We keep getting asked for small machine frames that people can bolt together and change later: printer frames, guards, test jigs. I want our own 20 x 20 slotted framing bar, the T-slot sort, in ready-cut 200 mm lengths. It has to sit on the 20 mm grid our brackets use, and parts must fasten anywhere along any of the four sides, with no drilling. Figure on 50,000 bars a year. I'd like each one to cost us about €1, ready to pack.

Customers will use the usual slot 6 hammer nuts: 5.8 mm wide, 10 mm long, M4 screw, dropped in from the side and turned a quarter. Each nut is rated for a steady 800 N pull, and the bar shouldn't be the part that gives up. Bars also join end to side. An M6 thread-forming screw goes straight into the bar's end; it wants a 5.5 mm hole and at least 16 mm of thread. Its domed head, 10.5 mm across and 3.3 mm high, sits inside the side of the next bar. Drilling one hole for the key is fine there. The ends set the angle of that joint, so keep them square within 0.5 degrees.

Keep a bar under 100 g, because whole frames get carried about and shipped. Held at its two ends with 500 N in the middle, it should sag less than 0.3 mm. It's for dry indoor use, and nobody should have to maintain it beyond retightening screws.

---

**What the bar has to carry**

The brief fixes the outside at 20 x 20 x 200 mm, with fastening along the middle of each side. Three load cases follow.

- A nut pulls 800 N outward, so 400 N on each edge of its slot. The worst case has no bracket clamped over the slot to back those edges up.
- 500 N at mid-span gives a bending moment of 500 × 200 / 4 = 25,000 N mm.
- The end screw forms its own thread in the bar and pulls the cut end against the next bar.

**A bar that is mostly slot**

1. *Continuous undercut slots on all four sides.* A closed tube with threaded holes at a fixed pitch would be stiffer in twist, but parts could then fasten only at the holes. The slots cost torsional stiffness, and I accept that.

2. *Aluminium 6063-T6.* A plain steel tube, 20 x 20 x 1 mm, has 76 mm² of section and weighs 76 × 200 × 0.00785 = 119 g, over the limit before it has any slots. A rigid plastic at about 2.5 GPa would sag some 28 times as much as aluminium at 69 GPa, about 5 mm in this section.

3. *A square core joined to four solid corners by diagonal webs.* Four wide slots in a 20 mm square leave room for connecting walls only on the diagonals, so the webs run there, 1.5 mm thick. The core is 9 mm across and its sides are the slot floors. The corners are 4 x 4 mm, far from the axis where they add most stiffness, with 1.5 mm outside radii.

4. *A bore through the whole length.* A solid core would add about 30 mm² × 200 × 0.0027 = 16 g and take the bar to about 104 g. It would also need both ends drilled. The bore saves the weight and serves both end screws.

**Letting a nut in and holding it there**

5. *Mouth 6.2 mm.* This is the standard B6 slot size and leaves 0.2 mm each side of the 5.8 mm nut.

6. *Chamber 12 mm wide under the lips.* The standard slot has 11 mm. With the 0.4 mm root radii, the flat under an 11 mm slot's lip would end 5.1 mm from the middle, inside the 5.25 mm radius of the end screw's head. At 12 mm the flat runs to 5.6 mm. The head seats flat, and the flat runs 0.6 mm past the end of a centred nut. The price is a longer lever on the lip.

7. *Floor 5.5 mm below the face.* That leaves 4.0 mm under the lips for the 3.3 mm screw head. The sides of the slot narrow towards the floor at 45 degrees, along the webs.

8. *Lips 1.5 mm thick.* A centred nut bears from 3.5 to 5.0 mm off the middle, so its force acts at 4.25 mm. The lip's weakest section is where the root radius begins, at 5.6 mm: 400 × 1.35 = 540 N mm. At 150 MPa, the proof stress of thin 6060-T6 and a cautious figure for 6063-T6, a 1.5 mm lip carries 150 × 1.5² / 4 = 84 N mm per mm of length when fully yielded, so it needs 6.4 mm of length. The nut is 5.8 mm wide, and a 45 degree spread gives 5.8 + 2 × 1.35 = 8.5 mm. A 1.0 mm lip would need 14.4 mm and fail.

9. *Small features.* A shallow vee, nominally 1.6 mm wide, runs along the middle of each floor and centres the drill for the key hole. A 0.5 x 0.5 mm step runs along the outer edge of each lip.

**A thread in the end without tapping**

10. *Four lands on a 5.5 mm circle, with four notches between them.* The M6 screw forms its thread in the lands. The notches are 2 mm wide and reach 3.5 mm from the axis, 0.5 mm beyond the thread's crest, so displaced metal and chips have somewhere to go. They lie on the diagonals, where the core runs into the webs and has metal to spare. The thinnest core wall is about 1.3 mm, between a land and the floor vee.

**Making 10 km a year**

11. *Extrude the finished section and only saw it.* Milling from solid 20 mm bar would turn about 60% of the metal into chips, and the bore would be a hole 36 diameters deep. At about €1 a bar neither is sensible. 50,000 bars are 10 km, or 4.4 tonnes, enough to carry a die.

- **Die:** a porthole die, because the bore needs a mandrel. The section is the same about both axes, which helps the metal flow evenly.
- **Slots:** each is a tongue of steel in the die. Its area is about 52 mm², or 1.3 times the mouth squared, well under the usual limit of 3.
- **Walls:** webs and lips are 1.5 mm. The least thickness is 1.0 mm, at the stepped lip edge. The solid corners are heavier and cool more slowly, so the bar is stretched straight after quenching.
- **Radii:** 1 mm where web meets corner, 0.4 mm at most other slot and bore corners, 0.2 mm on the lip steps.
- **Strength:** aged to T6 after stretching.
- **Cutting:** sawn square to 200 mm. Half a degree is 0.17 mm across the end, which a saw can hold without milling. The operator brushes off the burrs.
- **Surface:** left as extruded. Dry indoor use doesn't need a coating, and the cost aim argues against one.

**Bought parts and building a frame**

The bar is one piece and includes no bought parts. Nuts, screws, brackets and caps are sold separately. The customer:

1. drills the key holes for end-to-side joints, starting in the floor vee;
2. loads any sliding parts before slot ends are closed;
3. starts the end screws with a drop of oil and slides their heads into the mating slots;
4. fits brackets loosely with hammer nuts;
5. squares the frame on a flat plate, then tightens everything.

**Check against the brief**

- **20 x 20 x 200 mm, four sides usable:** met.
- **Under 100 g:** met. The section is 398 − 4 × 51.6 − 30 = 162 mm², so a bar weighs about 88 g.
- **Sag under 0.3 mm at 500 N:** met. The second moment of area is about 13,300 − 5,500 − 900 − 200 = 6,700 mm⁴. Sag is 500 × 200³ / (48 × 69,000 × 6,700) = 0.18 mm and stress is 25,000 / 670 = 37 MPa.
- **Nut and screw head fit:** met for the nut's entry, with 0.2 mm each side in the mouth, and for the screw head, with 0.7 mm under it. The M6 shank has only 0.1 mm each side in the mouth, so the die drawing must set a tolerance that keeps the mouth wider than the screw. The nut's quarter turn is to be tested, because the slot starts to narrow about 1.0 mm below the lips (0.8 mm with the thicker webs that the next check calls for) and the brief doesn't give the nut's thickness.
- **800 N on a nut:** not met right at a bar's end until the webs are thicker, and to be tested there and along the bar, with nothing clamped over the slot. The lip root will yield locally. The web's upper end has a longer lever, about 2.0 mm, and needs some 9.5 mm of length to share the load; the solid corner has to spread it. At 45 degrees it gets 5.8 + 2 × 2.0 = 9.8 mm along the bar, which is hardly a margin, and only 7.8 mm at a bar's end, which is too little. Before the die is cut, the webs must grow to about 1.8 mm, which would need some 6.9 mm and add about 2 g.
- **End screw:** the 5.5 mm hole and thread length are met, since the bore runs right through. Driving torque and holding strength in the thin core wall are to be tested.
- **Ends within 0.5 degrees:** to be tested on sawn bars.
- **About €1:** not costed, including the brushing. Prices for the die, metal, extruding, ageing, sawing and brushing have to be added up before release. Extruding to final shape, sawing as the only cut and leaving the surface bare all serve it.
- **Dry indoor use, no upkeep:** met for bare aluminium. In the wet it mustn't touch copper or brass.

Known trade-offs: the open slots make the bar soft in twist. A pull that cycles needs the nut kept tight against a clamped part. A screw long enough to reach the floor jacks the lips outward and leaves the part loose, so the customer's instructions must keep the nut's screw less than 5.5 mm below the bar's face.

design.py (build123d, millimetres) builds the pieces and their assembly, and ends with product, the parts list, where each made piece names the folder of its shop programs. Its other words: bodies: what moves as one, the first standing still; order: each copy with the way it comes from, and how far; part_of: the larger machine; yearly: how many are made in a year; spec: the ratings, loads, sizes and flows of such a product.

FILE: design.py
from math import dist, sqrt

from build123d import *


SIZE = 20
LENGTH = 200
CORNER_R = 1.5
WEB = 1.5  # diagonal walls from the core to the corners

# Slot B6 on the 20 grid, for the slot 6 nuts of 20 mm profiles
MOUTH = 6.2  # the B6 size for a nominal 6
LIP = 1.5
DEPTH = 5.5
CHAMBER = 12  # this profile's own width under the lips; B6 has 11
REBATE = 0.5  # step along the outer edge of each lip
GROOVE_W = 1.6  # vee in the floor, which centres a drill
GROOVE_D = 0.5
NUT_SPAN = 10  # across the wings of the user's hammer nut
NUT_PULL = 800  # newtons, that nut's working pull

# Core hole for an M6 thread-forming screw, with four chip notches
BORE = 5.5
NOTCH_W = 2
NOTCH_CIRCLE = 7

# Die radii
WEB_R = 1  # where a web meets its corner
BLEND_R = 0.4
EDGE_R = 0.2  # on the rebates

FACE = SIZE / 2
FLOOR = FACE - DEPTH
WEB_RISE = WEB / sqrt(2)  # a web's flank lies this far above the diagonal
NUT_SEAT = (MOUTH / 2 + BLEND_R + NUT_SPAN / 2) / 2  # middle of the flat that a nut's wing bears on, under the lip

# Half a slot, from the groove's root to the face: across, height over the axis, radius
HALF_SLOT = [
    (0, FLOOR - GROOVE_D, BLEND_R),
    (GROOVE_W / 2, FLOOR, BLEND_R),
    (FLOOR - WEB_RISE, FLOOR, BLEND_R),
    (CHAMBER / 2, CHAMBER / 2 + WEB_RISE, WEB_R),
    (CHAMBER / 2, FACE - LIP, BLEND_R),
    (MOUTH / 2, FACE - LIP, BLEND_R),
    (MOUTH / 2, FACE - REBATE, EDGE_R),
    (MOUTH / 2 + REBATE, FACE - REBATE, EDGE_R),
    (MOUTH / 2 + REBATE, FACE, EDGE_R),
]


def corners_like(sketch, x, y):
    """The corner at (x, y) and its twins in both halves of all four slots."""
    return [v for v in sketch.vertices() if dist(sorted((abs(v.X), abs(v.Y))), (x, y)) < 0.001]


def make_section():
    """The section that the die forms, about the profile's axis."""
    with BuildSketch() as slot:
        right = [(x, y) for x, y, _ in HALF_SLOT]
        left = [(-x, y) for x, y in reversed(right[1:])]
        Polygon(*right, *left, align=None)

    with BuildSketch() as bore:
        with PolarLocations(0, 2, start_angle=45, angular_range=180):
            Rectangle(SIZE, NOTCH_W)
        Circle(NOTCH_CIRCLE / 2, mode=Mode.INTERSECT)
        Circle(BORE / 2)
        fillet(bore.vertices(), BLEND_R)

    with BuildSketch() as section:
        RectangleRounded(SIZE, SIZE, CORNER_R)
        with PolarLocations(0, 4):
            add(slot.sketch, mode=Mode.SUBTRACT)
        for x, y, radius in HALF_SLOT:
            fillet(corners_like(section, x, y), radius)
        add(bore.sketch, mode=Mode.SUBTRACT)
    return section.sketch


def make_profile():
    """Extruded along +Y from the near end, and sawn square at both ends."""
    with BuildPart() as profile:
        with BuildSketch(Plane.XZ):
            add(make_section())
        extrude(amount=LENGTH, dir=(0, 1, 0))
    return profile.part


if __name__ == "__main__":
    profile = make_profile()
    assembly = Compound(children=[
        Location((0, 0, FACE)) * profile,  # Profile-1
    ])

product = {
    "name": "20 x 20 aluminium T-slot profile, slot 6",
    "yearly": 50000,
    "part_of": "machine frame",
    "pieces": {
        "Profile": {"folder": "profile", "material": "aluminium 6063-T6", "finish": "aluminium"},
    },
    "bodies": {"frame": ["Profile-1"]},
    "order": [{"put": ["Profile-1"]}],
    "spec": {
        "size": [SIZE, LENGTH, SIZE],
        "grams": 0.442 * LENGTH,  # 0.442 kg a metre
        # One nut pulls on both lips, with no part clamped over them; each 5.8 wide wing stands as a point
        "loads": [
            {"on": "Profile-1", "newtons": NUT_PULL / 2, "way": [0, 0, 1], "at": [side * NUT_SEAT, LENGTH / 2, SIZE - LIP]}
            for side in (-1, 1)
        ],
        "mates": [
            ["Profile-1", "slot B6", [x * FACE, LENGTH / 2, FACE + z * FACE], [x, 0, z]]
            for x, z in ((0, 1), (1, 0), (0, -1), (-1, 0))
        ],
    },
}
